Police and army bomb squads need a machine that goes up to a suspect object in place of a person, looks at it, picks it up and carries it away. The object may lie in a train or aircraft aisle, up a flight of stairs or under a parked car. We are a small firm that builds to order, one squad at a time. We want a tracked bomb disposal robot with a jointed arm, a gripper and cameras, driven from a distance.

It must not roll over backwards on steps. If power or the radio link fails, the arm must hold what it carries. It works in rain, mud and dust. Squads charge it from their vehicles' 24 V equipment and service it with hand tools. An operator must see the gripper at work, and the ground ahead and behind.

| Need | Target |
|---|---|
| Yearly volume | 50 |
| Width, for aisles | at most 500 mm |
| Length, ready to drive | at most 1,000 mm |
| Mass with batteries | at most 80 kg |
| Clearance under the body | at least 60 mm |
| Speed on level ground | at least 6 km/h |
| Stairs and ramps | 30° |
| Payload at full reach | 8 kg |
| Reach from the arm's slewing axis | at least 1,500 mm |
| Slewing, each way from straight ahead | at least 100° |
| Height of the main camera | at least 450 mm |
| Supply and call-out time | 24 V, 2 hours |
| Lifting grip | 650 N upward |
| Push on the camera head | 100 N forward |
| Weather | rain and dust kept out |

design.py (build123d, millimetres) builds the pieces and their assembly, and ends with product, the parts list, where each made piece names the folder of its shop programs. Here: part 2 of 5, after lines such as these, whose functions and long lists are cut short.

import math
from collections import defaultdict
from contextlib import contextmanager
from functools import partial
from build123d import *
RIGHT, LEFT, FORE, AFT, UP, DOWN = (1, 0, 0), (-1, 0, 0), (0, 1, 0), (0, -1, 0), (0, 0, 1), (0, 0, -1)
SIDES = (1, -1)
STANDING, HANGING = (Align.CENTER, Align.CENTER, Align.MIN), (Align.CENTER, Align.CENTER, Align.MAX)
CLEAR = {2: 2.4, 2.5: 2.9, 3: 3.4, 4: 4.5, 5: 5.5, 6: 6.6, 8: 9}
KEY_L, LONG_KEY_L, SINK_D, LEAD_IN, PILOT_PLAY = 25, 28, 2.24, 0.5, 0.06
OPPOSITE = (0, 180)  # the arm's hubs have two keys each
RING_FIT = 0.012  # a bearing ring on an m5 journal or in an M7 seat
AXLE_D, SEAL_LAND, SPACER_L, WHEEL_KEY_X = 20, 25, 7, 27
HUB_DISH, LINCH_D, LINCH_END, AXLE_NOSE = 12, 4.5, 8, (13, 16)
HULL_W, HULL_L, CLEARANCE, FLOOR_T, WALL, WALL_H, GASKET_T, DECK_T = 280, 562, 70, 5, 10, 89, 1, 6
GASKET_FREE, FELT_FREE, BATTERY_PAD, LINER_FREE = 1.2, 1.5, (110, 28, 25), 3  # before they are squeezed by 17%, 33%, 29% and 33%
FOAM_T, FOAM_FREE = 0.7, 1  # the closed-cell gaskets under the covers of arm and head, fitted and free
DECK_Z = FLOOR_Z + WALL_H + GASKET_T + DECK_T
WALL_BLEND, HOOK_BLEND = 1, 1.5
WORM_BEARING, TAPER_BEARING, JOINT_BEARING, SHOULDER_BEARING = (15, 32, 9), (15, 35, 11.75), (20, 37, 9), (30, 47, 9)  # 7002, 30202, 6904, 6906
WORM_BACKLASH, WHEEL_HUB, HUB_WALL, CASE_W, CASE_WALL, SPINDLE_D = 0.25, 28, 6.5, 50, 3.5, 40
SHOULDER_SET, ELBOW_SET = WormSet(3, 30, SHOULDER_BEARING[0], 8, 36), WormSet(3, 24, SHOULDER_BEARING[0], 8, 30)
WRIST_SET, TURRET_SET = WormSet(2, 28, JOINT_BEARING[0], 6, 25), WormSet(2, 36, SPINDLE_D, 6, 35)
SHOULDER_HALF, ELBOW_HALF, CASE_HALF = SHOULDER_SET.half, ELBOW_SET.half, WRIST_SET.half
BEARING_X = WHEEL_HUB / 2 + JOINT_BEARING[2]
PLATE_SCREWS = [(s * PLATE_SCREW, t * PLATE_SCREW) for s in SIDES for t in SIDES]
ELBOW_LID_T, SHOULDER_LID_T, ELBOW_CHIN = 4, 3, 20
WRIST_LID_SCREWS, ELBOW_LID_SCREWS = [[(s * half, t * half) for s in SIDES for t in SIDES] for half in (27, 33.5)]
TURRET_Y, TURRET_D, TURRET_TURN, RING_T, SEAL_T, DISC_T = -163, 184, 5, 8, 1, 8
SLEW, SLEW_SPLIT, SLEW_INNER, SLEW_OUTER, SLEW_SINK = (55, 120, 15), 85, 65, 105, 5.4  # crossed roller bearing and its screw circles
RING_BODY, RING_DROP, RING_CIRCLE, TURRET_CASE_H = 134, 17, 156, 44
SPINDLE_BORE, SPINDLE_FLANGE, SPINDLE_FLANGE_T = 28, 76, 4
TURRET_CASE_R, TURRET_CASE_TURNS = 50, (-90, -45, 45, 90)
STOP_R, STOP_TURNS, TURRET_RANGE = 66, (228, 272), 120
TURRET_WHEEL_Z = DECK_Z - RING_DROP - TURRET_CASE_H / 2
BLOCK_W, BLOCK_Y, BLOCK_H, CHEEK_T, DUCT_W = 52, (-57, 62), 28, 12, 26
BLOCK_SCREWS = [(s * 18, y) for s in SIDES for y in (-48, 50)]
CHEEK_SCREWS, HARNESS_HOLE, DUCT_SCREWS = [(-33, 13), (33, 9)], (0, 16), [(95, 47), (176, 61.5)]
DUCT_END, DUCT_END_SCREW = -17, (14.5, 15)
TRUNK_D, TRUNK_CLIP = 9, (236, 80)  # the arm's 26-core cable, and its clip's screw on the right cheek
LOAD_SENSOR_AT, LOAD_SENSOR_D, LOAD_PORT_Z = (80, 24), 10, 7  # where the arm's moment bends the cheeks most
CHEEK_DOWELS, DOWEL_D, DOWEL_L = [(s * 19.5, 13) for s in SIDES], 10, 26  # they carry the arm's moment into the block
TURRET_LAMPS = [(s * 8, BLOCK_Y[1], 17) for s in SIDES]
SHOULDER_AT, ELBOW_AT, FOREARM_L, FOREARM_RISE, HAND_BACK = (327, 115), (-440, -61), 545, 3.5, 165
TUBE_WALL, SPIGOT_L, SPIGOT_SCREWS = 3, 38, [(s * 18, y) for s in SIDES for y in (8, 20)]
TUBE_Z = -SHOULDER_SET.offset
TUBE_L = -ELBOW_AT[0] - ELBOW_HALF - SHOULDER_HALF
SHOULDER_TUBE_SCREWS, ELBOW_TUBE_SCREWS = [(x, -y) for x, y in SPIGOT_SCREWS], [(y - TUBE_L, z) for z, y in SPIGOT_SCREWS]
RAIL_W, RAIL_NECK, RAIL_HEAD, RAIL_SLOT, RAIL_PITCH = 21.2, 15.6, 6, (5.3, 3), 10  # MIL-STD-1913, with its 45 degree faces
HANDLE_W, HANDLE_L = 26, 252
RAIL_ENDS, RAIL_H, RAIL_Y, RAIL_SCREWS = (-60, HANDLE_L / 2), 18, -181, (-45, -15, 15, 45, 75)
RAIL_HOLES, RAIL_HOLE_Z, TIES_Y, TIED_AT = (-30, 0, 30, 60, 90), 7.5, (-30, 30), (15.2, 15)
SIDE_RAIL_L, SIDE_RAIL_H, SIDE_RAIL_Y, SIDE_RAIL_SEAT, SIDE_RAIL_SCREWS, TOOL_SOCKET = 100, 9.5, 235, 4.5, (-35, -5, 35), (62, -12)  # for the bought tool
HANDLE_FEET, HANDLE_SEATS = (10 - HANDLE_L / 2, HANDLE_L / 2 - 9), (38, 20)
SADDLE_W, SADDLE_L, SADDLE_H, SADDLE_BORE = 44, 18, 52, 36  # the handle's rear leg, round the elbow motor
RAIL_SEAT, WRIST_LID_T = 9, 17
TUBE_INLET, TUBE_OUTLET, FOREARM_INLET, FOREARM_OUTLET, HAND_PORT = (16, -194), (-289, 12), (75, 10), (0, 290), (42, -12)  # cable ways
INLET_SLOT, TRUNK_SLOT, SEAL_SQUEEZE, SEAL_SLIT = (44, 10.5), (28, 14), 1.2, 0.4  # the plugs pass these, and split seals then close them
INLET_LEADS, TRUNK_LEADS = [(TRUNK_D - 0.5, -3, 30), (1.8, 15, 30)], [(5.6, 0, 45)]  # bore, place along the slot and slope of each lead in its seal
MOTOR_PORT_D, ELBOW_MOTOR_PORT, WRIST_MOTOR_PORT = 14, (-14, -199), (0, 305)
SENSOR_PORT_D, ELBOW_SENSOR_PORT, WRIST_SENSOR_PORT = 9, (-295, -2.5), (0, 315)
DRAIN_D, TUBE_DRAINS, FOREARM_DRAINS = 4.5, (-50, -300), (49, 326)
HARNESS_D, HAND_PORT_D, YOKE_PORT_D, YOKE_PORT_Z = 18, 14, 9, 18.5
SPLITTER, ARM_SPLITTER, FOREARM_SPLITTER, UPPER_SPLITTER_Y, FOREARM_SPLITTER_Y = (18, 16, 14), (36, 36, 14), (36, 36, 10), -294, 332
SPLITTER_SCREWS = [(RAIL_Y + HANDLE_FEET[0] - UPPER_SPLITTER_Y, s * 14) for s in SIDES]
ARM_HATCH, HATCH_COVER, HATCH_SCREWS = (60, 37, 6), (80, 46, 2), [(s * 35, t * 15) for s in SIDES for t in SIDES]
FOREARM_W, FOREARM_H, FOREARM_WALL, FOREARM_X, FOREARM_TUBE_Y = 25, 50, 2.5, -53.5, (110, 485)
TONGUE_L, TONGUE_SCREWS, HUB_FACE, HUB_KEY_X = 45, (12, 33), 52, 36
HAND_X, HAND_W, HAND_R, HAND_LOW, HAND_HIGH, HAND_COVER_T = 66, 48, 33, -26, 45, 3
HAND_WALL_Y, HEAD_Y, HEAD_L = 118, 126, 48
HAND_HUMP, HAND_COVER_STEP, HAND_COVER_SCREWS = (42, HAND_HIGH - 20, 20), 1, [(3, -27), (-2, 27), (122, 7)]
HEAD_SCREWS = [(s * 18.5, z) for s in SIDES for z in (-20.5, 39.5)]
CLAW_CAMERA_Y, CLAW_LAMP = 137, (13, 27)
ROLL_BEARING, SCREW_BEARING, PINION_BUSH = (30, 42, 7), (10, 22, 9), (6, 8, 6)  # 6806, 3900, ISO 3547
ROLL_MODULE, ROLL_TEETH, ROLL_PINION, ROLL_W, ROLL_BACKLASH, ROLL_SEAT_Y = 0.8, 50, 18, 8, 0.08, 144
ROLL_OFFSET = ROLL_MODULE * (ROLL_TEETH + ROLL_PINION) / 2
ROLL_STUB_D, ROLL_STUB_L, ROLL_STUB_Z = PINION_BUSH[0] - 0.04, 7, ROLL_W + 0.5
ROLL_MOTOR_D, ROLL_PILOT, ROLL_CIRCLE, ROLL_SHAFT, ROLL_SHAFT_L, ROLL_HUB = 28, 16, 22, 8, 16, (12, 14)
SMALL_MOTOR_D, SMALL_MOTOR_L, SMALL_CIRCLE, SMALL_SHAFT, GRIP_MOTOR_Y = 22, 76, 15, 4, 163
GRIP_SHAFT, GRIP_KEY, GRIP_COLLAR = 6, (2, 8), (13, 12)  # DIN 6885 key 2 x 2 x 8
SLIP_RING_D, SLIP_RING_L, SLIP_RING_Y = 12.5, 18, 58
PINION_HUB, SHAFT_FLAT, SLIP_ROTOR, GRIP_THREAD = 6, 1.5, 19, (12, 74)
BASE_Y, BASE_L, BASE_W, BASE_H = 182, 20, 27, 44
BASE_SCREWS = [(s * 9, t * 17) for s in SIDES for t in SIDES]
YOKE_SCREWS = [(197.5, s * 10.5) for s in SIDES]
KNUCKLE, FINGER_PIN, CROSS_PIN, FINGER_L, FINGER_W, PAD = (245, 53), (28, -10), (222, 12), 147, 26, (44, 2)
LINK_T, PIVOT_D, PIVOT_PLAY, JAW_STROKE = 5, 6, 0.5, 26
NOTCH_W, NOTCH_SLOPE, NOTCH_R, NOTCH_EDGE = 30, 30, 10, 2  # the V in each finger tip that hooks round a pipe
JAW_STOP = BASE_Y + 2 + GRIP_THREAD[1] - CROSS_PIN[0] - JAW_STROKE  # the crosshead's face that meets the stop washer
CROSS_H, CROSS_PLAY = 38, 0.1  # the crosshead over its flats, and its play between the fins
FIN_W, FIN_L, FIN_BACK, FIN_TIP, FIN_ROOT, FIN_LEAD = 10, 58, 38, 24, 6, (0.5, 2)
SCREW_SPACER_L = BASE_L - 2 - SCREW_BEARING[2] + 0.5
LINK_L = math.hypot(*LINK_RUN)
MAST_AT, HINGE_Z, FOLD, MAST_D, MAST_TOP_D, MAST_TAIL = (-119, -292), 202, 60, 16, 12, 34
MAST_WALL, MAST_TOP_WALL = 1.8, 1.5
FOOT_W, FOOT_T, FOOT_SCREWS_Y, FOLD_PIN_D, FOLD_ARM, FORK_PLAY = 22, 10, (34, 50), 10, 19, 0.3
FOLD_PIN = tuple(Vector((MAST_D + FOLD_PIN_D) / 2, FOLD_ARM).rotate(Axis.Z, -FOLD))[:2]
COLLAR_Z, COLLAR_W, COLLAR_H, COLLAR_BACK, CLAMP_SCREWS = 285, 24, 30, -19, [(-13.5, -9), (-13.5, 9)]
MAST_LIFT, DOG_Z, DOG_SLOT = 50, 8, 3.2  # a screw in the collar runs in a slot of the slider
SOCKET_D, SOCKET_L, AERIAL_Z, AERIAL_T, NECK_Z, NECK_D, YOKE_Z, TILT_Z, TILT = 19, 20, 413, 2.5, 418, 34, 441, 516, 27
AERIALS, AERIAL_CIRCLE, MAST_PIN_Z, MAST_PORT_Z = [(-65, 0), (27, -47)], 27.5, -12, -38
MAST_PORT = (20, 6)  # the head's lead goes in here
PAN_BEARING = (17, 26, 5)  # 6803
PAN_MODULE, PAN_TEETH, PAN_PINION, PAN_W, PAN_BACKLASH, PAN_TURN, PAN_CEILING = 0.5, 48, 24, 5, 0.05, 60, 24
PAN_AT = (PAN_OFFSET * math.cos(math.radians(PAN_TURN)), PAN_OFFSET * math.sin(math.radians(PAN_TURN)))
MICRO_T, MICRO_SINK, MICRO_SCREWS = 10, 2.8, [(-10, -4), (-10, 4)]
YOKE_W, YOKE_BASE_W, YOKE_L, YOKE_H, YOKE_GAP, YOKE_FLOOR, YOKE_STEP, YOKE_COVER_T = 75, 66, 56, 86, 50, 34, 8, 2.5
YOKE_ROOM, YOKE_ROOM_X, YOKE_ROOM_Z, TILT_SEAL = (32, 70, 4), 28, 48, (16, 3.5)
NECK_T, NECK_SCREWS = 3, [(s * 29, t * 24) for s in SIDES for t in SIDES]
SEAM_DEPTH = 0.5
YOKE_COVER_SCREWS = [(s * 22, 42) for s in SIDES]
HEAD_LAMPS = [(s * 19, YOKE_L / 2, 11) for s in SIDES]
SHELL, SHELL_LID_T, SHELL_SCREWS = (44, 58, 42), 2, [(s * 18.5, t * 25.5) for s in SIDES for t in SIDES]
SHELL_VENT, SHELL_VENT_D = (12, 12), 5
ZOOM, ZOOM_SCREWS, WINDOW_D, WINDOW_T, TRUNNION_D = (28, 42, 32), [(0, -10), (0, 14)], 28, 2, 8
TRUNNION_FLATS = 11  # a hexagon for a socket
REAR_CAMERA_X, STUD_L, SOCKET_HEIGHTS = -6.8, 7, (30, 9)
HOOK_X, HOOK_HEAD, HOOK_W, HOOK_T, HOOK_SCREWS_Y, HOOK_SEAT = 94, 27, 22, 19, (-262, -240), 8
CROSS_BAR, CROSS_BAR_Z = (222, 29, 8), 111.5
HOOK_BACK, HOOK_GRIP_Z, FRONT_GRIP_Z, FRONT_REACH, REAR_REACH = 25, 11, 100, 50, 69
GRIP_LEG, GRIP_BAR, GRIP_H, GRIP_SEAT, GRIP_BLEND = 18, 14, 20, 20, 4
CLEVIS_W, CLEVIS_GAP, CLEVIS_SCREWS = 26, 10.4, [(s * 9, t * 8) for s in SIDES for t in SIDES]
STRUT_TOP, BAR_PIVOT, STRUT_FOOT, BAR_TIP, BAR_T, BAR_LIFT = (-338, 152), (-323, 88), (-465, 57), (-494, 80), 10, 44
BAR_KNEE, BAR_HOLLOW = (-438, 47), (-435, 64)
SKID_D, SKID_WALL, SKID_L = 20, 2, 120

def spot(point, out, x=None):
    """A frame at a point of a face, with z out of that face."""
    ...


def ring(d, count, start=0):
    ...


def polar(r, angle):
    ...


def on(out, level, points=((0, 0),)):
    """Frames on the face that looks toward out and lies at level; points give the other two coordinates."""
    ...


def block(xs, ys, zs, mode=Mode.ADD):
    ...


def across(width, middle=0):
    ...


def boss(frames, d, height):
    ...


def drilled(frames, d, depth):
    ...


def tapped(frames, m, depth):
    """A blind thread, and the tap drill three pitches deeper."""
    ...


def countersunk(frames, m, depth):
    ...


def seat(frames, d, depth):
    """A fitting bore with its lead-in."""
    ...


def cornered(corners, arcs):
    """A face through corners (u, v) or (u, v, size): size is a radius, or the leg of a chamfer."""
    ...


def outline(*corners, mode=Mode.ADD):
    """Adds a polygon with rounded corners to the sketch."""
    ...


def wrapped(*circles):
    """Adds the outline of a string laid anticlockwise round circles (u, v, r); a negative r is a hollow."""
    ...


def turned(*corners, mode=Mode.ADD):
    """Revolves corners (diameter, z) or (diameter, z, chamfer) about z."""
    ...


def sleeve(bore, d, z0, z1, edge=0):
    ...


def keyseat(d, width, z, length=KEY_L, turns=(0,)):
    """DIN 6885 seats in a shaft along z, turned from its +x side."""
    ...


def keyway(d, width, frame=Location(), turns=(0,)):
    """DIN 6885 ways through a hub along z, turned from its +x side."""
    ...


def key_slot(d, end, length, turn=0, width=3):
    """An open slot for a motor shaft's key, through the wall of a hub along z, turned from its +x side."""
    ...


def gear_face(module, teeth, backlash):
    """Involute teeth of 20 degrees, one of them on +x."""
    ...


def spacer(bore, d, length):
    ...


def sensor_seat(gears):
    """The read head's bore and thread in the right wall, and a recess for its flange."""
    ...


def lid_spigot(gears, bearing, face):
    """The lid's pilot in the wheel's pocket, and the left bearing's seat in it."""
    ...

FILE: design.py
def make_shoulder_spacer():
    d, length = SHOULDER_BEARING[0], BLOCK_W / 2 - BEARING_X
    with BuildPart() as tube:
        turned((d + 0.1, 0), (d + 5, 0), (d + 5, 0.5), (d + 12, 0.5), (d + 12, length), (d + 0.1, length))
        keyway(d, 8, turns=OPPOSITE)
    return tube.part


# ---------------------------------------------------------------- turret


def make_turret_ring():
    floor = RING_T - SLEW[2]
    first, last = STOP_TURNS
    with BuildPart() as base:
        turned((91, -RING_DROP), (RING_BODY, -RING_DROP, 1), (RING_BODY, 0), (TURRET_D, 0), (TURRET_D, RING_T, 0.5), (SLEW[1], RING_T, 0.5), (SLEW[1], floor), (91, floor))
        with BuildSketch(Plane.XY.offset(RING_T)):
            with BuildLine(mode=Mode.PRIVATE):
                travel = CenterArc((0, 0), STOP_R, first - TURRET_RANGE, last - first + 2 * TURRET_RANGE)
            SlotArc(travel, 7)
        extrude(amount=-4, mode=Mode.SUBTRACT)  # the stop screws run here, and halt the outrigger short of the mast
        countersunk(on(UP, RING_T, ring(RING_CIRCLE, 8, 22.5)), 6, RING_T)
        drilled(on(UP, floor, ring(SLEW_OUTER, 8, 22.5) + [polar(TURRET_CASE_R, a) for a in TURRET_CASE_TURNS]), 5, RING_DROP)
    return base.part


def make_turret_seal():
    with BuildPart() as seal:
        sleeve(170, TURRET_D - 2, 0, FELT_FREE)
    return seal.part


def make_turret_disc():
    recess = SPINDLE_FLANGE_T - SEAL_T - DISC_T
    with BuildPart() as disc:
        turned((SPINDLE_BORE, recess), (SPINDLE_FLANGE, recess), (SPINDLE_FLANGE, -DISC_T, 0.5), (TURRET_D, -DISC_T, 0.5), (TURRET_D, 0, 1), (SPINDLE_BORE, 0, 1))
        countersunk(on(UP, 0, ring(SLEW_INNER, 8)), 5, DISC_T)
        drilled(on(UP, 0, BLOCK_SCREWS), 6, DISC_T)
        drilled(on(UP, 0, [polar(STOP_R, a) for a in STOP_TURNS]), 6, DISC_T)
    return disc.part


def make_turret_spindle():
    wheel, pilot, flange = TURRET_WHEEL_Z - DECK_Z - RING_T, SLEW[0] - 0.02, SPINDLE_FLANGE - PILOT_PLAY
    top, bottom, hub = wheel + WHEEL_HUB / 2, wheel - WHEEL_HUB / 2, SPINDLE_D - PILOT_PLAY
    with BuildPart() as spindle:
        turned((SPINDLE_BORE, bottom - 6, 1), (hub, bottom - 6, 0.5), (hub, bottom - 1.85), (37.5, bottom - 1.85), (37.5, bottom), (hub, bottom),  # DIN 471 groove
               (hub, top), (pilot, top, 1), (pilot, 0), (flange, 0), (flange, SPINDLE_FLANGE_T, 0.5), (SPINDLE_BORE, SPINDLE_FLANGE_T, 1))
        keyseat(SPINDLE_D, 6, wheel)
        drilled(on(DOWN, 0, ring(SLEW_INNER, 8)), CLEAR[5], SPINDLE_FLANGE_T)
    return spindle.part


def turret_case_screws():
    return [(-y, -x) for x, y in (polar(TURRET_CASE_R, a) for a in TURRET_CASE_TURNS)]


def make_turret_case():
    half, axis = TURRET_CASE_H / 2, TURRET_SET.offset
    with BuildPart() as case:
        with BuildSketch(Plane.YZ):
            outline((-55.5, -55.5, 55.5), (55.5, -55.5, 55.5), (55.5, 18, 10), (CASE_HALF, 18, 7), (CASE_HALF, axis + half),
                    (-CASE_HALF, axis + half), (-CASE_HALF, 18, 7), (-55.5, 18, 10))
        extrude(amount=half, both=True)
        seat(on(LEFT, -half), TURRET_SET.pocket, half + WHEEL_HUB / 2)
        drilled(on(LEFT, 0), 52, half)
        drilled(on(LEFT, -half, turret_case_screws()), CLEAR[5], TURRET_CASE_H)
        for out, y in ((AFT, -CASE_HALF), (FORE, CASE_HALF)):
            seat(on(out, y, [(0, axis)]), WORM_BEARING[1], 2 * CASE_HALF)
        drilled(on(AFT, -CASE_HALF, [(x, axis + z) for x, z in PLATE_SCREWS]), CLEAR[4], 2 * CASE_HALF)
        sensor_seat(TURRET_SET)
    return case.part


def make_turret_block():
    with BuildPart() as core:
        block(across(BLOCK_W), BLOCK_Y, (0, BLOCK_H))
        drilled(on(DOWN, 0), SPINDLE_BORE, BLOCK_H - 2.5)  # roofs the spindle's bore
        with BuildSketch():
            with Locations((0, 26)):
                RectangleRounded(21, 58, 4.5)
        extrude(amount=22, mode=Mode.SUBTRACT)  # room for the lamps' leads
        drilled(on(RIGHT, BLOCK_W / 2, [HARNESS_HOLE]), HARNESS_D, BLOCK_W / 2)
        countersunk(on(UP, BLOCK_H, BLOCK_SCREWS), 6, BLOCK_H)
        for out in (RIGHT, LEFT):
            tapped(on(out, out[0] * BLOCK_W / 2, CHEEK_SCREWS), 8, 16)
        drilled(on(RIGHT, BLOCK_W / 2, CHEEK_DOWELS), DOWEL_D - 0.02, BLOCK_W)
        drilled([spot(p, FORE) for p in TURRET_LAMPS], 4, 12)
        drilled(on(FORE, BLOCK_Y[1], [(0, LOAD_PORT_Z)]), SENSOR_PORT_D, 12)
    return core.part


def make_outrigger_cheek():
    """It climbs from the turret block to clear the tracks, and carries the shoulder shaft."""
    with BuildPart() as cheek:
        with BuildSketch():
            wrapped((-42, 4, 4), (56, 12, 12), (160, 35.5, -20), (270, 115.5, 60), (*SHOULDER_AT, 28), (255, 125, -40), (140, 55, 30), (-40, 20, 6))
        extrude(amount=CHEEK_T)
        drilled(on(DOWN, 0, [SHOULDER_AT]), SHOULDER_BEARING[0], CHEEK_T)
        keyway(SHOULDER_BEARING[0], 8, Pos(*SHOULDER_AT), OPPOSITE)
        drilled(on(DOWN, 0, CHEEK_SCREWS), CLEAR[8], CHEEK_T)
        drilled(on(DOWN, 0, CHEEK_DOWELS), DOWEL_D, CHEEK_T)
        drilled(on(DOWN, 0, [HARNESS_HOLE]), HARNESS_D, CHEEK_T)
        drilled(on(DOWN, 0, DUCT_SCREWS + [TRUNK_CLIP]), 5, CHEEK_T)
        drilled(on(DOWN, 0, [LOAD_SENSOR_AT]), LOAD_SENSOR_D, CHEEK_T)
    return cheek.part


def make_cable_duct():
    """It lets the trunk out upward, onto the cheek's back and well above the tracks."""
    with BuildPart() as duct:
        with BuildSketch():
            outline((DUCT_END, 3, 4), (15, 3, 4), (22, 21, 6), (150, 55, 20), (227, 55, 3), (227, 78, 3), (135, 78, 20), (DUCT_END, 31, 6))
        extrude(amount=DUCT_W)
        with BuildSketch(Plane.XY.offset(DUCT_W)):
            outline((-30, 20), (135, 71, 20), (240, 71), (240, 90), (-30, 90))
        extrude(amount=-DUCT_W / 2, mode=Mode.SUBTRACT)
        with BuildSketch():
            outline((-12, 7, 5), (13, 7, 5), (19.5, 22.5, 8), (66, 35, 20), (132, 86), (76, 86), (76, 57, 4), (-12, 30, 5))
        extrude(amount=11, mode=Mode.SUBTRACT)  # cable channel
        with BuildSketch():
            outline((-12, 7, 5), (13, 7, 5), (19.5, 22.5, 8), (58, 33.5, 4), (55, 44.5, 4), (-12, 24, 5))
        extrude(amount=21, mode=Mode.SUBTRACT)  # room for the trunk's bend out of the cheek
        block(across(8), (0, 10), (0, 2), Mode.SUBTRACT)  # drain
        drilled(on(DOWN, 0, DUCT_SCREWS), CLEAR[5], DUCT_W)
        drilled(on(LEFT, DUCT_END, [DUCT_END_SCREW]), 5, 6)
    return duct.part


# ---------------------------------------------------------------- arm links


def along_tube(out, level, at):
    """A frame on a tube's wall, with x along the tube."""
    return spot(on(out, level, [at])[0].position, out, FORE)


def cable_way(out, level, at, length, width, corner=None):
    """A slot along y through one wall of a tube."""
    slot = cornered([(s * length / 2, t * width / 2, corner or width / 2) for s, t in ((1, 1), (-1, 1), (-1, -1), (1, -1))], True)
    extrude(along_tube(out, level, at) * slot, -TUBE_WALL, dir=out, mode=Mode.SUBTRACT)


def arm_hatch(out, level, y):
    middle = (0, y) if out[2] else (y, 0)
    cable_way(out, level, middle, *ARM_HATCH)
    drilled([along_tube(out, level, middle) * Pos(*p) for p in HATCH_SCREWS], 3, TUBE_WALL)


def make_hatch_cover():
    with BuildPart() as cover:
        with BuildSketch():
            RectangleRounded(*HATCH_COVER[:2], 6)
        extrude(amount=HATCH_COVER[2])
        countersunk(on(UP, HATCH_COVER[2], HATCH_SCREWS), 3, HATCH_COVER[2])
    return cover.part


def make_hatch_gasket():
    with BuildPart() as gasket:
        with BuildSketch():
            RectangleRounded(*HATCH_COVER[:2], 6)
            RectangleRounded(*ARM_HATCH, mode=Mode.SUBTRACT)
        extrude(amount=FOAM_FREE)
        drilled(on(DOWN, 0, HATCH_SCREWS), CLEAR[3], FOAM_FREE)
    return gasket.part


def slot_seal(slot, leads):
    """It is opened at its slit and laid round the leads; the slot squeezes the slit shut."""
    length, width = [size + SEAL_SQUEEZE for size in slot]
    with BuildPart() as seal:
        with BuildSketch():
            SlotOverall(length, width)
            for bore, x, slope in leads:
                length = bore / math.sin(math.radians(slope)) + TUBE_WALL / math.tan(math.radians(slope))
                with Locations((x, 0)):
                    SlotOverall(length, bore, mode=Mode.SUBTRACT)
                    Rectangle(SEAL_SLIT, width, align=(Align.CENTER, Align.MIN), mode=Mode.SUBTRACT)
        extrude(amount=-TUBE_WALL)
    return seal.part


def make_inlet_seal():
    return slot_seal(INLET_SLOT, INLET_LEADS)


def make_trunk_seal():
    return slot_seal(TRUNK_SLOT, TRUNK_LEADS)


def make_upper_arm_tube():
    splitter = UPPER_SPLITTER_Y + SHOULDER_HALF
    with BuildPart() as tube:
        with BuildSketch(Plane.XZ):
            Rectangle(CASE_W, CASE_W)
            Rectangle(CASE_W - 2 * TUBE_WALL, CASE_W - 2 * TUBE_WALL, mode=Mode.SUBTRACT)
        extrude(amount=TUBE_L)
        drilled(on(UP, CASE_W / 2, SHOULDER_TUBE_SCREWS), CLEAR[5], CASE_W)
        drilled(on(RIGHT, CASE_W / 2, ELBOW_TUBE_SCREWS), CLEAR[5], CASE_W)
        drilled(on(UP, CASE_W / 2, [(0, RAIL_Y + SHOULDER_HALF + y) for y in RAIL_SCREWS]), 3, TUBE_WALL)
        drilled(on(UP, CASE_W / 2, [(x, splitter + y) for y, x in SPLITTER_SCREWS]), CLEAR[4], TUBE_WALL)
        cable_way(UP, CASE_W / 2, TUBE_INLET, *INLET_SLOT)
        cable_way(LEFT, -CASE_W / 2, TUBE_OUTLET, *TRUNK_SLOT)
        drilled(on(UP, CASE_W / 2, [ELBOW_MOTOR_PORT]), MOTOR_PORT_D, TUBE_WALL)
        drilled(on(RIGHT, CASE_W / 2, [ELBOW_SENSOR_PORT]), SENSOR_PORT_D, TUBE_WALL)
        drilled(on(DOWN, -CASE_W / 2, [(0, y) for y in TUBE_DRAINS]), DRAIN_D, TUBE_WALL)
        arm_hatch(DOWN, -CASE_W / 2, splitter)
    return tube.part


def slotted_rail(ends, height, slots):
    half, neck, bevel = RAIL_W / 2, RAIL_NECK / 2, (RAIL_W - RAIL_NECK) / 2
    side = [(half, 0), (half, height / 6), (neck, height / 6), (neck, height - RAIL_HEAD), (half, height - RAIL_HEAD + bevel), (half, height - bevel), (neck, height)]
    with BuildPart() as rail:
        with BuildSketch(Plane.XZ.offset(-ends[1])):
            outline(*side, *[(-x, z) for x, z in reversed(side)])
        extrude(amount=ends[1] - ends[0])
        with Locations((0, ends[0] + slots * RAIL_PITCH / 2, height)):
            with GridLocations(0, RAIL_PITCH, 1, slots):
                Box(RAIL_W, *RAIL_SLOT, align=HANGING, mode=Mode.SUBTRACT)
    return rail.part


def make_tool_rail():
    blank = slotted_rail(RAIL_ENDS, RAIL_H, 16)
    with BuildPart() as rail:
        add(blank)
        drilled(on(RIGHT, RAIL_W / 2, [(y, RAIL_HOLE_Z) for y in RAIL_HOLES]), 7, RAIL_W)
        drilled(on(UP, RAIL_H, [(0, y) for y in RAIL_SCREWS]), CLEAR[3], RAIL_H)
        drilled(on(UP, RAIL_H, [(0, y) for y in RAIL_SCREWS]), 6.5, RAIL_H - RAIL_SEAT)
        tapped(on(UP, RAIL_H, [(0, HANDLE_FEET[1])]), 6, 12)
    return rail.part


def make_handle_saddle():
    axis, side = ELBOW_AT[1] + ELBOW_SET.offset - TUBE_Z - CASE_W / 2, [(SADDLE_W / 2, 0), (SADDLE_W / 2, 32, 20), (HANDLE_W / 2, 41, 8), (HANDLE_W / 2, SADDLE_H)]
    with BuildPart() as saddle:
        with BuildSketch(Plane.XZ):
            outline(*side, *[(-x, *rest) for x, *rest in reversed(side)])
        extrude(amount=SADDLE_L / 2, both=True)
        seat(on(AFT, -SADDLE_L / 2, [(0, axis)]), SADDLE_BORE, SADDLE_L)
        drilled(on(UP, SADDLE_H), 6, SADDLE_H - axis)
        drilled(on(DOWN, 0, [(x, 0) for _, x in SPLITTER_SCREWS]), 4, axis)
    return saddle.part


def make_handle():
    (rear, front), heel = across(HANDLE_L), SADDLE_H - RAIL_H
    with BuildPart() as handle:
        with BuildSketch(Plane.YZ):
            outline((rear + 1, heel), (rear + 34, heel, 40), (front - 18, 19, 8), (front - 18, 0), (front, 0), (front, 33, 4), (rear + 28, 49, 10), (rear + 2, 43, 5))
        extrude(amount=HANDLE_W / 2, both=True)
        for y, z in zip(HANDLE_FEET, HANDLE_SEATS):
            drilled(on(DOWN, 0, [(0, y)]), CLEAR[6], z)
            drilled(on(DOWN, z, [(0, y)]), 10.5, 50)
    return handle.part


def tongue(y, way):
    """The plug that enters the forearm's tube from y."""
    high = FOREARM_H - 2 * FOREARM_WALL - 0.2
    block(across(FOREARM_W - 2 * FOREARM_WALL - 0.2, FOREARM_X), (y, y + way * TONGUE_L), across(high))
    for out in (UP, DOWN):
        tapped(on(out, out[2] * high / 2, [(FOREARM_X, y + way * v) for v in TONGUE_SCREWS]), 5, 11)


def make_forearm_root():
    outer, inner = across(FOREARM_W, FOREARM_X)
    start = FOREARM_TUBE_Y[0]
    with BuildPart() as root:
        with BuildSketch(Plane.YZ.offset(-HUB_FACE)):
            wrapped((0, 0, 33), (start - 25, -FOREARM_H / 2, 0), (start - 25, FOREARM_H / 2, 0))
        extrude(amount=inner + HUB_FACE)
        block((outer, inner), (start - 25, start), across(FOREARM_H))
        tongue(start, 1)
        for d, face in ((52, CASE_W / 2 + ELBOW_LID_T + 1), (42, BEARING_X + 0.5), (35, BEARING_X)):
            boss(on(RIGHT, inner), d, -inner - face)
        seat(on(RIGHT, -BEARING_X), ELBOW_SET.bore, HUB_FACE)
        keyway(ELBOW_SET.bore, ELBOW_SET.key, spot((0, 0, 0), RIGHT, FORE), OPPOSITE)
    return root.part


def make_forearm_tube():
    length, splitter = FOREARM_TUBE_Y[1] - FOREARM_TUBE_Y[0], FOREARM_SPLITTER_Y - FOREARM_TUBE_Y[0]
    with BuildPart() as tube:
        with BuildSketch(Plane.XZ):
            Rectangle(FOREARM_W, FOREARM_H)
            Rectangle(FOREARM_W - 2 * FOREARM_WALL, FOREARM_H - 2 * FOREARM_WALL, mode=Mode.SUBTRACT)
        extrude(amount=-length)
        drilled(on(UP, FOREARM_H / 2, [(0, y) for v in TONGUE_SCREWS for y in (v, length - v)]), CLEAR[5], FOREARM_H)
        cable_way(RIGHT, FOREARM_W / 2, FOREARM_INLET, *TRUNK_SLOT)
        cable_way(DOWN, -FOREARM_H / 2, FOREARM_OUTLET, *TRUNK_SLOT)
        drilled(on(UP, FOREARM_H / 2, [WRIST_MOTOR_PORT]), MOTOR_PORT_D, FOREARM_WALL)
        drilled(on(DOWN, -FOREARM_H / 2, [WRIST_SENSOR_PORT]), SENSOR_PORT_D, FOREARM_WALL)
        drilled(on(DOWN, -FOREARM_H / 2, [(0, y) for y in FOREARM_DRAINS]), DRAIN_D, FOREARM_WALL)
        drilled(on(RIGHT, FOREARM_W / 2, [(splitter + y, z) for y, z in SPLITTER_SCREWS]), 4, FOREARM_WALL)
        arm_hatch(LEFT, -FOREARM_W / 2, splitter)
        drilled(on(LEFT, -FOREARM_W / 2, [(SIDE_RAIL_Y - FOREARM_TUBE_Y[0] + y, 0) for y in SIDE_RAIL_SCREWS]), 4, FOREARM_WALL)
        drilled(on(LEFT, -FOREARM_W / 2, [TOOL_SOCKET]), 12, FOREARM_WALL)  # M12 x 1 panel socket
    return tube.part


def make_forearm_end():
    """It is also the wrist case's lid."""
    outer, inner = across(FOREARM_W, FOREARM_X)
    start, face = FOREARM_TUBE_Y[1] - FOREARM_L, -CASE_W / 2
    with BuildPart() as end:
        with BuildSketch(Plane.YZ.offset(face)):
            RectangleRounded(2 * CASE_HALF, 2 * CASE_HALF, 6)
        extrude(amount=-WRIST_LID_T)
        block((outer, face - WRIST_LID_T), (start, -18), across(FOREARM_H - 8))
        block((outer, inner), (start, start + 12), across(FOREARM_H))
        tongue(start, -1)
        lid_spigot(WRIST_SET, JOINT_BEARING, face)
        countersunk(on(LEFT, face - WRIST_LID_T, WRIST_LID_SCREWS), 4, WRIST_LID_T)
    return end.part


# ---------------------------------------------------------------- hand and claw


def make_hand_body():
    left, right = across(HAND_W, HAND_X)
    with BuildPart() as hand:
        with BuildSketch(Plane.YZ.offset(left)):
            wrapped((0, 0, HAND_R), (HEAD_Y, HAND_LOW, 0), (HEAD_Y, HAND_HIGH, 0), HAND_HUMP)
        extrude(amount=HAND_W)
        boss(on(LEFT, left), 44, left - 27)
        boss(on(LEFT, left), 25, left - BEARING_X)
        with BuildSketch(Plane.YZ.offset(right)):
            outline((29, -23, 5.5), (SLIP_RING_Y, -23, 5), (SLIP_RING_Y, 10, 3), (SLIP_RING_Y + 10, 10, 3), (SLIP_RING_Y + 10, -23, 6.5),
                    (HAND_WALL_Y, -23, 6.5), (HAND_WALL_Y, HAND_HIGH - 1.5, 5), (40, HAND_HIGH - 1.5, 5), (30, 30, 6.5))
        extrude(amount=4 - HAND_W, mode=Mode.SUBTRACT)  # motor bay, with a rib for the slip ring
        seat(on(LEFT, BEARING_X), JOINT_BEARING[0], HUB_FACE)
        drilled(on(RIGHT, right), 42, right - HUB_FACE)
        keyway(JOINT_BEARING[0], 6, spot((0, 0, 0), RIGHT, FORE), OPPOSITE)
        tapped(on(RIGHT, right, HAND_COVER_SCREWS), 3, 8)
        drilled(on(LEFT, left, [HAND_PORT]), HAND_PORT_D, 4)
        drilled(on(FORE, HEAD_Y, [(HAND_X, 0)]), SMALL_MOTOR_D + 2, HEAD_Y - HAND_WALL_Y)
        drilled(on(FORE, SLIP_RING_Y + 10, [(HAND_X, 0)]), SLIP_RING_D, 10)
        drilled(on(FORE, HEAD_Y, [(HAND_X, ROLL_OFFSET)]), ROLL_PILOT, HEAD_Y - HAND_WALL_Y)
        block((HAND_X, right), (HAND_WALL_Y, HEAD_Y), across(ROLL_SHAFT + 1, ROLL_OFFSET), Mode.SUBTRACT)  # way in for the roll motor's shaft
        drilled(on(FORE, HEAD_Y, [(HAND_X + u, ROLL_OFFSET + v) for u, v in ring(ROLL_CIRCLE, 4, 45)]), CLEAR[3], HEAD_Y - HAND_WALL_Y)
        tapped(on(FORE, HEAD_Y, [(HAND_X + x, z) for x, z in HEAD_SCREWS]), 4, 15)
    return hand.part


def hand_side(*hump):
    wrapped((0, 0, HAND_R), (HEAD_Y + HEAD_L - 2, HAND_LOW + 2, 2), (HEAD_Y + HEAD_L - 2, HAND_HIGH - 2, 2), *hump)


def make_hand_cover():
    """It shuts the whole motor bay; the wing over the body's hump stands back from its tapered face."""
    with BuildPart() as cover:
        with BuildSketch():
            hand_side()
        extrude(amount=HAND_COVER_T)
        with BuildSketch():
            hand_side(HAND_HUMP)
        extrude(amount=HAND_COVER_T - HAND_COVER_STEP)
        drilled(on(DOWN, 0, HAND_COVER_SCREWS), CLEAR[3], HAND_COVER_T)
    return cover.part


def make_hand_gasket():
    with BuildPart() as gasket:
        with BuildSketch():
            hand_side(HAND_HUMP)
        extrude(amount=-FOAM_FREE)
        drilled(on(UP, 0, HAND_COVER_SCREWS), CLEAR[3], FOAM_FREE)
    return gasket.part


def make_roll_head():
    front = HEAD_Y + HEAD_L
    with BuildPart() as head:
        block(across(HAND_W), (HEAD_Y, front), (HAND_LOW, HAND_HIGH))
        with BuildSketch(Plane.XZ.offset(-HEAD_Y)):
            Circle(22.5)
            with Locations((0, ROLL_OFFSET - 3)):
                RectangleRounded(31, 30, 5.5)
        extrude(amount=HEAD_Y - ROLL_SEAT_Y, mode=Mode.SUBTRACT)  # gear room
        drilled(on(FORE, front), ROLL_BEARING[1] - 4, HEAD_L)
        seat(on(FORE, front), ROLL_BEARING[1] - RING_FIT, ROLL_BEARING[2])
        seat(on(AFT, ROLL_SEAT_Y), ROLL_BEARING[1] - RING_FIT, ROLL_BEARING[2])
        seat(on(AFT, ROLL_SEAT_Y, [(0, ROLL_OFFSET)]), PINION_BUSH[1], PINION_BUSH[2] + 2)
        drilled(on(AFT, ROLL_SEAT_Y, [(0, ROLL_OFFSET)]), PINION_BUSH[1] - 0.2, PINION_BUSH[2] + 5)
        countersunk(on(FORE, front, HEAD_SCREWS), 4, HEAD_L)
        tapped(on(FORE, front, [CLAW_LAMP]), 4, 6)
        drilled(on(FORE, front, [CLAW_LAMP]), 3.3, front - ROLL_SEAT_Y)
        drilled(on(UP, HAND_HIGH, [(0, CLAW_CAMERA_Y)]), 6, 10)
    return head.part


def make_roll_spindle():
    d, front, clip = ROLL_BEARING[0] + RING_FIT, HEAD_Y + HEAD_L, ROLL_SEAT_Y - ROLL_W - 1
    pilot = SCREW_BEARING[1] - PILOT_PLAY
    with BuildPart() as spindle:
        turned((22.5, clip - 5, 0.5), (d, clip - 5, 0.5), (d, clip - 1.6), (28.6, clip - 1.6), (28.6, clip), (d, clip), (d, front), (33, front),  # DIN 471 groove
               (33, front + 1), (46, front + 1), (46, BASE_Y, 0.5), (pilot, BASE_Y), (pilot, BASE_Y + 2, 0.3), (19.5, BASE_Y + 2),
               (19.5, GRIP_MOTOR_Y + 4), (9, GRIP_MOTOR_Y + 4), (9, GRIP_MOTOR_Y), (22.5, GRIP_MOTOR_Y))
        keyseat(d, 3, clip + 5, 8)
        drilled(on(DOWN, GRIP_MOTOR_Y, ring(SMALL_CIRCLE, 4, 45)), CLEAR[2], 4)
        drilled(on(UP, BASE_Y, BASE_SCREWS), 4, BASE_Y - front - 1)
    return spindle.part


def make_roll_gear():
    with BuildPart() as gear:
        extrude(gear_face(ROLL_MODULE, ROLL_TEETH, ROLL_BACKLASH), ROLL_W, dir=UP)
        boss(on(UP, ROLL_W), 33.6, 1)
        seat(on(UP, ROLL_W + 1), ROLL_BEARING[0], ROLL_W + 1)
        keyway(ROLL_BEARING[0], 3)
    return gear.part


def make_roll_pinion():
    """Keyed on the motor's shaft at one end, it runs in a bush at the other."""
    (hub, length), tip = ROLL_HUB, ROLL_STUB_Z + ROLL_STUB_L
    with BuildPart() as gear:
        extrude(gear_face(ROLL_MODULE, ROLL_PINION, ROLL_BACKLASH), ROLL_W, dir=UP)
        turned((0, -length), (hub, -length, 0.3), (hub, 0), (9, 0), (9, ROLL_STUB_Z), (ROLL_STUB_D, ROLL_STUB_Z), (ROLL_STUB_D, tip, 0.5), (0, tip))
        seat(on(DOWN, -length), ROLL_SHAFT, length - 0.2)
        key_slot(ROLL_SHAFT, -length, length - 0.7, 90)
    return gear.part

def make_claw_base():
    """Two greased fins guide the crosshead, so that a load on one finger does not bend the grip screw."""
    way, tip = (CROSS_H + CROSS_PLAY) / 2, BASE_L + FIN_L
    with BuildPart() as base:
        Box(BASE_W, BASE_H, BASE_L, align=STANDING)
        with BuildSketch(Plane.YZ):
            outline((0, 0), (BASE_H / 2, 0), (FIN_BACK, BASE_L + FIN_ROOT, 10), (FIN_TIP, tip, 2), (way + FIN_LEAD[0], tip), (way, tip - FIN_LEAD[1]), (way, BASE_L, FIN_ROOT), (0, BASE_L))
            mirror(about=Plane.YZ)
        extrude(amount=FIN_W / 2, both=True)  # the fins lie between the claw plates
        seat(on(DOWN, 0), SCREW_BEARING[1] - RING_FIT, SCREW_BEARING[2] + 2)
        drilled(on(DOWN, 0), 16.5, SCREW_BEARING[2] + 3)
        drilled(on(DOWN, 0), 14, BASE_L)
        drilled(on(DOWN, 0, BASE_SCREWS), CLEAR[4], BASE_L)
        drilled(on(RIGHT, BASE_W / 2, [(v, u - BASE_Y) for u, v in YOKE_SCREWS]), 4, BASE_W)
    return base.part


def make_grip_screw():
    """M10 from the bearing's journal on; its collar is keyed on the motor's shaft, and its tip takes the stop washer's screw."""
    collar, length = GRIP_COLLAR
    with BuildPart() as screw:
        turned((0, -length), (collar, -length, 0.5), (collar, 0), (10, 0), (10, GRIP_THREAD[1], 1), (0, GRIP_THREAD[1]))
        seat(on(DOWN, -length), GRIP_SHAFT, length - 0.5)
        key_slot(GRIP_SHAFT, -length, length - 1.5, width=GRIP_KEY[0])
        tapped(on(UP, GRIP_THREAD[1]), 5, 14)
    return screw.part


def make_screw_spacer():
    return spacer(SCREW_BEARING[0], 13, SCREW_SPACER_L)


def make_crosshead():
    flat = CROSS_H / 2
    with BuildPart() as nut:
        with BuildSketch():
            outline((-7, -flat, 6), (9, -flat, 6), (42, -15, 6), (42, 15, 6), (9, flat, 6), (-7, flat, 6))
        extrude(amount=FINGER_W / 2, both=True)
        drilled(on(UP, FINGER_W / 2, [(0, s * CROSS_PIN[1]) for s in SIDES]), PIVOT_D, FINGER_W)
        drilled(on(UP, FINGER_W / 2, [(27, 0)]), 18, FINGER_W)
        drilled(on(LEFT, -7), 10, 34)
        drilled(on(RIGHT, 42), 15.5, 42 - JAW_STOP)
    return nut.part


def make_claw_plate():
    with BuildPart() as plate:
        with BuildSketch():
            wrapped((BASE_Y + 4, -18, 4), (KNUCKLE[0], -KNUCKLE[1], 10), (210, 0, -8), (*KNUCKLE, 10), (BASE_Y + 4, 18, 4))
        extrude(amount=LINK_T)
        drilled(on(DOWN, 0, [(KNUCKLE[0], s * KNUCKLE[1]) for s in SIDES]), PIVOT_D, LINK_T)
        drilled(on(DOWN, 0, YOKE_SCREWS), CLEAR[4], LINK_T)
    return plate.part


def notch(lift):
    """The corners of a finger's gripping face, or of a line that stands off it by lift; v runs into the finger."""
    slope = math.radians(NOTCH_SLOPE)
    edge, depth = NOTCH_W / 2 - lift * math.tan(slope / 2), NOTCH_W / 2 * math.tan(slope) - lift / math.cos(slope)
    return [(-PAD[0] / 2, -lift), (-edge, -lift, NOTCH_EDGE + lift), (0, depth, NOTCH_R - lift), (edge, -lift, NOTCH_EDGE + lift), (PAD[0] / 2, -lift)]


def make_finger():
    face = PAD[1] - KNUCKLE[1]
    with BuildPart() as finger:
        with BuildSketch():
            wrapped((0, 0, 9), (FINGER_L - PAD[0], face + 8, 8), (FINGER_L, face, 0), (FINGER_L - 2, face + 10, 2), (FINGER_L - 32, face + 35, -20))
            with Locations((FINGER_L - PAD[0] / 2, face)):
                outline(*reversed(notch(0)), (0, -PAD[1]), mode=Mode.SUBTRACT)
        extrude(amount=FINGER_W / 2, both=True)
        drilled(on(UP, FINGER_W / 2, [(0, 0), FINGER_PIN]), PIVOT_D, FINGER_W)
    return finger.part


def make_finger_pad():
    with BuildPart() as pad:
        with BuildSketch():
            outline(*notch(PAD[1]), *reversed(notch(0)))
        extrude(amount=FINGER_W / 2, both=True)
    return pad.part


def make_finger_link():
    with BuildPart() as link:
        with BuildSketch():
            wrapped((0, 0, 6), (LINK_L, 0, 6))
        extrude(amount=LINK_T)
        drilled(on(DOWN, 0, [(0, 0), (LINK_L, 0)]), PIVOT_D, LINK_T)
    return link.part


# ---------------------------------------------------------------- mast


def make_mast_foot():
    """Upright, the mast's tail is screwed into the notch of the sole; folded, the mast lies on the stop pin, and the same screw goes through it into the pin."""
    hinge = HINGE_Z - DECK_Z
    with BuildPart() as foot:
        with BuildSketch(Plane.YZ):
            outline((-11, 0), (58, 0), (58, FOOT_T), (27, hinge + 9, 9), (-11, hinge + 9, 9))
        extrude(amount=FOOT_W / 2, both=True)
        block(across(MAST_D + FORK_PLAY), (-20, 60), (FOOT_T, 2 * hinge), Mode.SUBTRACT)
        with BuildSketch():
            with Locations((0, MAST_D / 2 - 20)):
                SlotOverall(40, MAST_D + FORK_PLAY, rotation=90)
        extrude(amount=FOOT_T, mode=Mode.SUBTRACT)
        tapped(on(AFT, 0, [(0, FOOT_T / 2)]), 5, MAST_D / 2 + 11)
        drilled(on(RIGHT, FOOT_W / 2, [(0, hinge)]), 5.1, FOOT_W)
        drilled(on(RIGHT, FOOT_W / 2, [(FOLD_PIN[0], hinge + FOLD_PIN[1])]), FOLD_PIN_D - 0.02, FOOT_W)
        countersunk(on(UP, FOOT_T, [(0, y) for y in FOOT_SCREWS_Y]), 5, FOOT_T)
    return foot.part


def make_mast_tube():
    with BuildPart() as tube:
        sleeve(MAST_D - 2 * MAST_WALL, MAST_D, -MAST_TAIL, COLLAR_Z - HINGE_Z)  # open below, to drain
        drilled(on(RIGHT, MAST_D / 2), 5.1, MAST_D)
        drilled(on(AFT, -MAST_D / 2, [(0, DECK_Z + FOOT_T / 2 - HINGE_Z), (0, FOLD_ARM)]), CLEAR[5], MAST_D)
    return tube.part


def make_mast_slider():
    with BuildPart() as tube:
        sleeve(MAST_TOP_D - 2 * MAST_TOP_WALL, MAST_TOP_D, HINGE_Z + 2.5 - AERIAL_Z, 0)
        drilled(on(FORE, MAST_TOP_D / 2, [(0, MAST_PIN_Z)]), 3.1, MAST_TOP_D)
        with BuildSketch(Plane.XZ):
            with Locations((0, MAST_PORT_Z)):
                SlotOverall(*MAST_PORT, rotation=90)
        extrude(amount=-MAST_TOP_D, mode=Mode.SUBTRACT)
        drilled(on(FORE, MAST_TOP_D / 2, [(0, HINGE_Z + FOLD_ARM - AERIAL_Z)]), CLEAR[5], MAST_TOP_D)
        with BuildSketch(Plane.YZ):
            with Locations((0, COLLAR_Z + DOG_Z - 1.5 - MAST_LIFT - AERIAL_Z)):
                SlotOverall(MAST_LIFT + 4, DOG_SLOT, rotation=90, align=(Align.MIN, Align.CENTER))
        extrude(amount=-MAST_TOP_D, mode=Mode.SUBTRACT)
    return tube.part


def make_mast_collar():
    half = COLLAR_H / 2
    with BuildPart() as collar:
        with BuildSketch():
            outline((-COLLAR_W / 2, COLLAR_BACK, 2), (COLLAR_W / 2, COLLAR_BACK, 2), (COLLAR_W / 2, COLLAR_W / 2, COLLAR_W / 2), (-COLLAR_W / 2, COLLAR_W / 2, COLLAR_W / 2))
        extrude(amount=half, both=True)
        seat(on(DOWN, -half), MAST_D, half)
        seat(on(UP, half), MAST_TOP_D, half)
        block(across(3.4), (COLLAR_BACK, 0), (-half, half), Mode.SUBTRACT)
        block((0, COLLAR_W), (COLLAR_BACK, COLLAR_W), across(3.4), Mode.SUBTRACT)  # frees the slider's jaw from the tube's
        drilled(on(RIGHT, COLLAR_W / 2, CLAMP_SCREWS), CLEAR[4], COLLAR_W / 2)
        drilled(on(LEFT, -COLLAR_W / 2, CLAMP_SCREWS), 4, COLLAR_W / 2)
        drilled(on(LEFT, -COLLAR_W / 2, [(0, DOG_Z)]), 3, COLLAR_W / 2)
        tapped(on(AFT, COLLAR_BACK, [(REAR_CAMERA_X, 0)]), 6, 8)
    return collar.part


def make_pan_spigot():
    d, low, top = PAN_BEARING[0] + RING_FIT, NECK_Z - AERIAL_Z, YOKE_Z - AERIAL_Z + PAN_W + 1
    with BuildPart() as spigot:
        turned((MAST_TOP_D + 0.1, -SOCKET_L, 0.5), (SOCKET_D, -SOCKET_L, 0.5), (SOCKET_D, 0), (NECK_D, 0), (NECK_D, low - 1, 0.5), (19.5, low - 1), (19.5, low), (d, low),
               (d, top, 0.3), (SLIP_RING_D, top, 0.3), (SLIP_RING_D, top - SLIP_RING_L), (9, top - SLIP_RING_L), (9, 0), (MAST_TOP_D + 0.1, 0))
        drilled(on(DOWN, 0, ring(AERIAL_CIRCLE, 4, 45)), 3, low - 1)
        drilled(on(AFT, -SOCKET_D / 2, [(0, MAST_PIN_Z)]), 3, SOCKET_D)  # a screw from each side ends in the slider's wall, and leaves its bore to the head's lead
    return spigot.part


def make_aerial_plate():
    with BuildPart() as plate:
        with BuildSketch():
            wrapped((*AERIALS[0], 10), (-14, -32, -14), (*AERIALS[1], 8), (0, 0, 19))
        extrude(amount=-AERIAL_T)
        drilled(on(UP, 0), 19.3, AERIAL_T)
        drilled(on(UP, 0, ring(AERIAL_CIRCLE, 4, 45)), CLEAR[3], AERIAL_T)
        drilled(on(UP, 0, AERIALS), CLEAR[6], AERIAL_T)
    return plate.part


def make_pan_neck():
    length = YOKE_Z - NECK_Z
    with BuildPart() as neck:
        Box(YOKE_BASE_W, YOKE_L, NECK_T, align=HANGING)
        boss(on(DOWN, 0), NECK_D, length)
        drilled(on(UP, 0), PAN_BEARING[1] - 3, length)
        seat(on(UP, 0), PAN_BEARING[1] - RING_FIT, PAN_BEARING[2])
        seat(on(DOWN, -length), PAN_BEARING[1] - RING_FIT, PAN_BEARING[2])
        countersunk(on(DOWN, -NECK_T, NECK_SCREWS), 3, NECK_T)
    return neck.part


def make_pan_gear():
    with BuildPart() as gear:
        extrude(gear_face(PAN_MODULE, PAN_TEETH, PAN_BACKLASH), PAN_W, dir=UP)
        boss(on(DOWN, 0), 19.5, 1)
        seat(on(DOWN, -1), PAN_BEARING[0] - 0.04, PAN_W + 1)  # pressed on the spigot
    return gear.part


def make_pan_pinion():
    with BuildPart() as gear:
        extrude(gear_face(PAN_MODULE, PAN_PINION, PAN_BACKLASH), PAN_W, dir=UP)
        boss(on(DOWN, 0), 10.5, PINION_HUB)
        seat(on(DOWN, -PINION_HUB), SMALL_SHAFT, PAN_W + PINION_HUB)
        drilled(on(RIGHT, 6, [(0, -PINION_HUB / 2)]), 3, 6)  # set screw on the shaft's flat
    return gear.part


def make_head_yoke():
    axis, floor = TILT_Z - YOKE_Z, YOKE_ROOM_X
    with BuildPart() as yoke:
        block(across(YOKE_BASE_W), across(YOKE_L), (0, YOKE_STEP))
        block(across(YOKE_W), across(YOKE_L), (YOKE_STEP, YOKE_H))
        block(across(YOKE_GAP), across(YOKE_L), (YOKE_FLOOR, YOKE_H), Mode.SUBTRACT)
        with BuildSketch():
            with GridLocations(YOKE_GAP, YOKE_L, 2, 2):
                RegularPolygon(SEAM_DEPTH, 4)
        extrude(amount=YOKE_H, mode=Mode.SUBTRACT)  # seams between cheeks and base
        with BuildSketch():
            RectangleRounded(52, 50, 4.5)
        extrude(amount=PAN_CEILING, mode=Mode.SUBTRACT)  # room for the pan drive
        for out in (RIGHT, LEFT):
            with BuildSketch(Plane.YZ.offset(out[0] * floor)):
                with Locations((0, YOKE_ROOM_Z)):
                    RectangleRounded(*YOKE_ROOM)
            extrude(amount=out[0] * YOKE_GAP, mode=Mode.SUBTRACT)  # rooms for the tilt drive and the leads
            tapped(on(out, out[0] * YOKE_W / 2, YOKE_COVER_SCREWS), 3, 7.5)
            drilled(on(out, out[0] * floor, [(0, YOKE_PORT_Z)]), YOKE_PORT_D, 5)
        drilled(on(RIGHT, floor, [(0, axis)]), 4.2, 5)
        drilled(on(RIGHT, floor, [(v, axis + u) for u, v in MICRO_SCREWS]), 2, 5)
        drilled(on(LEFT, -floor, [(0, axis)]), TRUNNION_D, 5)
        drilled(on(DOWN, PAN_CEILING), 6.5, 6)
        tapped(on(DOWN, PAN_CEILING, [(PAN_AT[0] + u, PAN_AT[1] + v) for u, v in MICRO_SCREWS]), 2, 5)
        tapped(on(DOWN, 0, NECK_SCREWS), 3, 8)
        drilled([spot(p, FORE) for p in HEAD_LAMPS], 4, 5)
    return yoke.part


def make_yoke_cover():
    with BuildPart() as cover:
        block(across(YOKE_L), (YOKE_STEP, YOKE_H), (0, YOKE_COVER_T))
        drilled(on(DOWN, 0, YOKE_COVER_SCREWS), CLEAR[3], YOKE_COVER_T)
    return cover.part


def make_yoke_gasket():
    with BuildPart() as gasket:
        block(across(YOKE_L), (YOKE_STEP, YOKE_H), (0, FOAM_FREE))
        with BuildSketch():
            with Locations((0, YOKE_ROOM_Z)):
                RectangleRounded(*YOKE_ROOM)
        extrude(amount=FOAM_FREE, mode=Mode.SUBTRACT)
        drilled(on(DOWN, 0, YOKE_COVER_SCREWS), CLEAR[3], FOAM_FREE)
    return gasket.part


def camera_room(mode=Mode.ADD):
    with Locations((0, 0.5)):
        RectangleRounded(SHELL[0] - 12, SHELL[1] - 7, 4.5, mode=mode)


def make_camera_gasket():
    with BuildPart() as gasket:
        with BuildSketch():
            Rectangle(*SHELL[:2])
            camera_room(Mode.SUBTRACT)
        extrude(amount=FOAM_FREE)
        drilled(on(DOWN, 0, SHELL_SCREWS), CLEAR[3], FOAM_FREE)
    return gasket.part


def make_camera_shell():
    w, length, h = SHELL
    top = h / 2 - SHELL_LID_T - FOAM_T
    with BuildPart() as shell:
        block(across(w), across(length), (-h / 2, top))
        with BuildSketch(Plane.XY.offset(top)):
            camera_room()
        extrude(amount=-top - ZOOM[2] / 2, mode=Mode.SUBTRACT)
        drilled(on(FORE, length / 2), 20, 4)
        drilled(on(FORE, length / 2), WINDOW_D + 0.2, WINDOW_T)
        drilled(on(AFT, -length / 2), 12, 4)
        drilled(on(LEFT, -w / 2), 6, 7)
        seat(on(RIGHT, w / 2), SMALL_SHAFT, 7)
        drilled(on(RIGHT, w / 2, [SHELL_VENT]), SHELL_VENT_D, 7)
        drilled(on(UP, top, [(w / 2 - 3, 0)]), 3, top)  # set screw on the tilt shaft's flat
        tapped(on(UP, top, SHELL_SCREWS), 3, 7)
        countersunk(on(DOWN, -h / 2, ZOOM_SCREWS), 3, 10)
    return shell.part


def make_camera_lid():
    with BuildPart() as lid:
        Box(SHELL[0], SHELL[1], SHELL_LID_T, align=STANDING)
        drilled(on(DOWN, 0, SHELL_SCREWS), CLEAR[3], SHELL_LID_T)
    return lid.part


def make_tilt_trunnion():
    """Hollow for the camera's lead, with flared mouths; its M6 end goes into the shell."""
    d, length = TRUNNION_D - 0.05, YOKE_ROOM_X + 0.1 - SHELL[0] / 2
    with BuildPart() as pin:
        turned((3.3, -6, 0.3), (6, -6, 0.6), (6, -1.6), (4.7, -1.6), (4.7, 0), (d, 0, 0.3), (d, length), (12, length), (12, length + 3, 0.5), (3.3, length + 3, 1))
        with BuildSketch():
            RegularPolygon(TRUNNION_FLATS / 2, 6, major_radius=False)
        extrude(amount=length + 3, both=True, mode=Mode.INTERSECT)
    return pin.part


# ---------------------------------------------------------------- anti-flip gear


def make_hanger_hook():
    """Drawn from the deck's rear edge."""
    bar = CROSS_BAR_Z - DECK_Z
    with BuildPart() as hook:
        with BuildSketch(Plane.YZ):
            outline((-HOOK_BACK, 0, 2), (66, 0, 2), (66, 13, 2), (-HOOK_BACK, 22, 2))
        extrude(amount=HOOK_HEAD / 2, both=True)
        fillet(hook.faces().filter_by(Axis.X).edges(), HOOK_BLEND)
        block(across(HOOK_W), (-HOOK_T, 0), (bar - CROSS_BAR[1] / 2, 0))
        screws = [(0, y + HULL_L / 2) for y in HOOK_SCREWS_Y]
        drilled(on(DOWN, 0, screws), CLEAR[6], HOOK_SEAT)
        drilled(on(DOWN, HOOK_SEAT, screws), 11, 20)
        tapped(on(AFT, -HOOK_T, [(0, bar)]), 6, 12)
        tapped(on(AFT, -HOOK_BACK, [(0, HOOK_GRIP_Z)]), 6, 12)  # rear grip
    return hook.part


def hull_grip(reach):
    """Drawn from its feet, with the hand's bar toward +y; its screws go in through the legs."""
    inner, outer, bar = HOOK_X - GRIP_LEG / 2, HOOK_X + GRIP_LEG / 2, reach - GRIP_BAR
    holes = [(s * HOOK_X, 0) for s in SIDES]
    with BuildPart() as grip:
        with BuildSketch():
            outline((inner, 0), (outer, 0), (outer, reach, 8), (-outer, reach, 8), (-outer, 0), (-inner, 0), (-inner, bar, 8), (inner, bar, 8))
        extrude(amount=GRIP_H / 2, both=True)
        fillet(grip.edges().filter_by(Axis.X).sort_by(Axis.Y)[-4:], GRIP_BLEND)
        drilled(on(FORE, reach, holes), CLEAR[6], reach)
        drilled(on(FORE, reach, holes), 11, reach - GRIP_SEAT)
    return grip.part


def make_front_grip():
    return hull_grip(FRONT_REACH)


def make_rear_grip():
    return hull_grip(REAR_REACH)


def make_cross_bar():
    with BuildPart() as bar:
        with BuildSketch():
            RectangleRounded(*CROSS_BAR[:2], 2)
        extrude(amount=CROSS_BAR[2])
        drilled(on(DOWN, 0, [(s * HOOK_X, 0) for s in SIDES]), CLEAR[6], CROSS_BAR[2])
        countersunk(on(DOWN, 0, CLEVIS_SCREWS), 4, CROSS_BAR[2])
    return bar.part


def make_bar_clevis():
    """Drawn from the middle of the cross bar's rear face. Its ears stand back, to leave room for the charger's plug."""
    top, pivot = [(y + HULL_L / 2 + HOOK_T + CROSS_BAR[2], z - CROSS_BAR_Z) for y, z in (STRUT_TOP, BAR_PIVOT)]
    with BuildPart() as clevis:
        with BuildSketch(Plane.YZ):
            outline((0, pivot[1] - 9), (0, 17), (top[0] + 8, 20, 6.5), (top[0] + 8, top[1] + 7, 6), (top[0] - 8, top[1] + 7, 6), (top[0] - 8, 14, 10), (-22, -4, 10), (-22, pivot[1] - 9, 7))
        extrude(amount=CLEVIS_W / 2, both=True)
        block(across(CLEVIS_GAP), (-50, -6), (-60, 60), Mode.SUBTRACT)
        drilled(on(LEFT, -CLEVIS_W / 2, [top, pivot]), 6.1, CLEVIS_W)
        tapped(on(FORE, 0, CLEVIS_SCREWS), 4, 10)
    return clevis.part


def make_anti_flip_bar():
    """Its end is turned up like a ski's and carries the skid as high as the hull's floor, so that a sill lifts it from either side."""
    foot, tip, knee, hollow = [(y - BAR_PIVOT[0], z - BAR_PIVOT[1]) for y, z in (STRUT_FOOT, BAR_TIP, BAR_KNEE, BAR_HOLLOW)]
    with BuildPart() as bar:
        with BuildSketch():
            wrapped((0, 0, 8), (*hollow, -10), (*tip, 15), (*knee, 12))
        extrude(amount=BAR_T / 2, both=True)
        drilled(on(UP, BAR_T / 2, [(0, 0), foot]), 6.1, BAR_T)
        drilled(on(UP, BAR_T / 2, [tip]), SKID_D + 0.1, BAR_T)
    return bar.part


def make_skid_tube():
    with BuildPart() as tube:
        sleeve(SKID_D - 2 * SKID_WALL, SKID_D, -SKID_L / 2, SKID_L / 2)
    return tube.part


# ---------------------------------------------------------------- bought parts


def lathed(*corners):
    with BuildPart() as piece:
        turned(*corners)
    return piece.part


def plain_ring(bore, d, z0, z1, edge=0):
    return lathed((bore, z0), (d, z0, edge), (d, z1, edge), (bore, z1))


def make_screw(standard, m, length):
    cap, button = {2: 3.8, 3: 5.5, 4: 7, 5: 8.5, 6: 10}, {3: 5.7, 4: 7.6, 5: 9.5, 6: 10.5, 8: 14}
    if standard == "ISO4762":
        head = [(m, 0), (cap[m], 0), (cap[m], m, m / 10), (0, m)]
    elif standard == "ISO7380":
        head = [(m, 0), (button[m], 0), (button[m], 0.1 * m), (0.8 * button[m], 0.36 * m), (0.8 * m, 0.55 * m), (0, 0.55 * m)]
    elif standard == "ISO10642":
        head = [(m, (1 - SINK_D) * m / 2), (SINK_D * m, 0), (0, 0)]
    else:
        head = [(m, 0), (0, 0)]
    with BuildPart() as screw:
        turned((0, -length), (m, -length, 0.12 * m), *head)
        with BuildSketch(Plane.XY.offset(head[-1][1])):
            RegularPolygon(0.35 * m, 6)
        extrude(amount=-0.4 * m, mode=Mode.SUBTRACT)
    return screw.part


def make_thumb_screw(m, length):
    return lathed((0, -length), (m, -length, 0.5), (m, 0), (2 * m, 0), (2 * m, m), (3.2 * m, m, 0.5), (3.2 * m, 1.8 * m, 0.5), (0, 1.8 * m))


def make_ring_screw():
    with BuildPart() as screw:
        turned((0, -18), (6, -18, 0.6), (6, 0), (15, 0), (15, 3, 1), (8, 3), (8, 7, 1), (0, 7))
        with Locations(Pos(0, 0, 13) * Rot(90, 0, 0)):
            Torus(9, 1.6)
    return screw.part


def make_screw_pin(d, length):
    with BuildPart() as pin:
        turned((0, -length), (d, -length, d / 8), (d, 0), (1.4 * d, 0), (1.4 * d, d, d / 8), (0, d))
        with Locations(Pos(0, 0, d / 2 + 7) * Rot(90, 0, 0)):
            Torus(7, 0.9)
    return pin.part


def make_linch_ring():
    with BuildPart() as clip:
        with Locations((2.3, 0, LINCH_D / 2 + 0.6)):
            Torus(11, 0.8)
    return clip.part


def make_linch_pin():
    """Along x through an axle along z; its ring snaps over the axle's end."""
    clip = make_linch_ring()
    with BuildPart() as pin:
        boss(on(LEFT, AXLE_D / 2), LINCH_D, 23)
        block((AXLE_D / 2 - 1, 15), across(8), (-LINCH_D / 2, LINCH_D))
        add(clip, mode=Mode.SUBTRACT)
    return pin.part
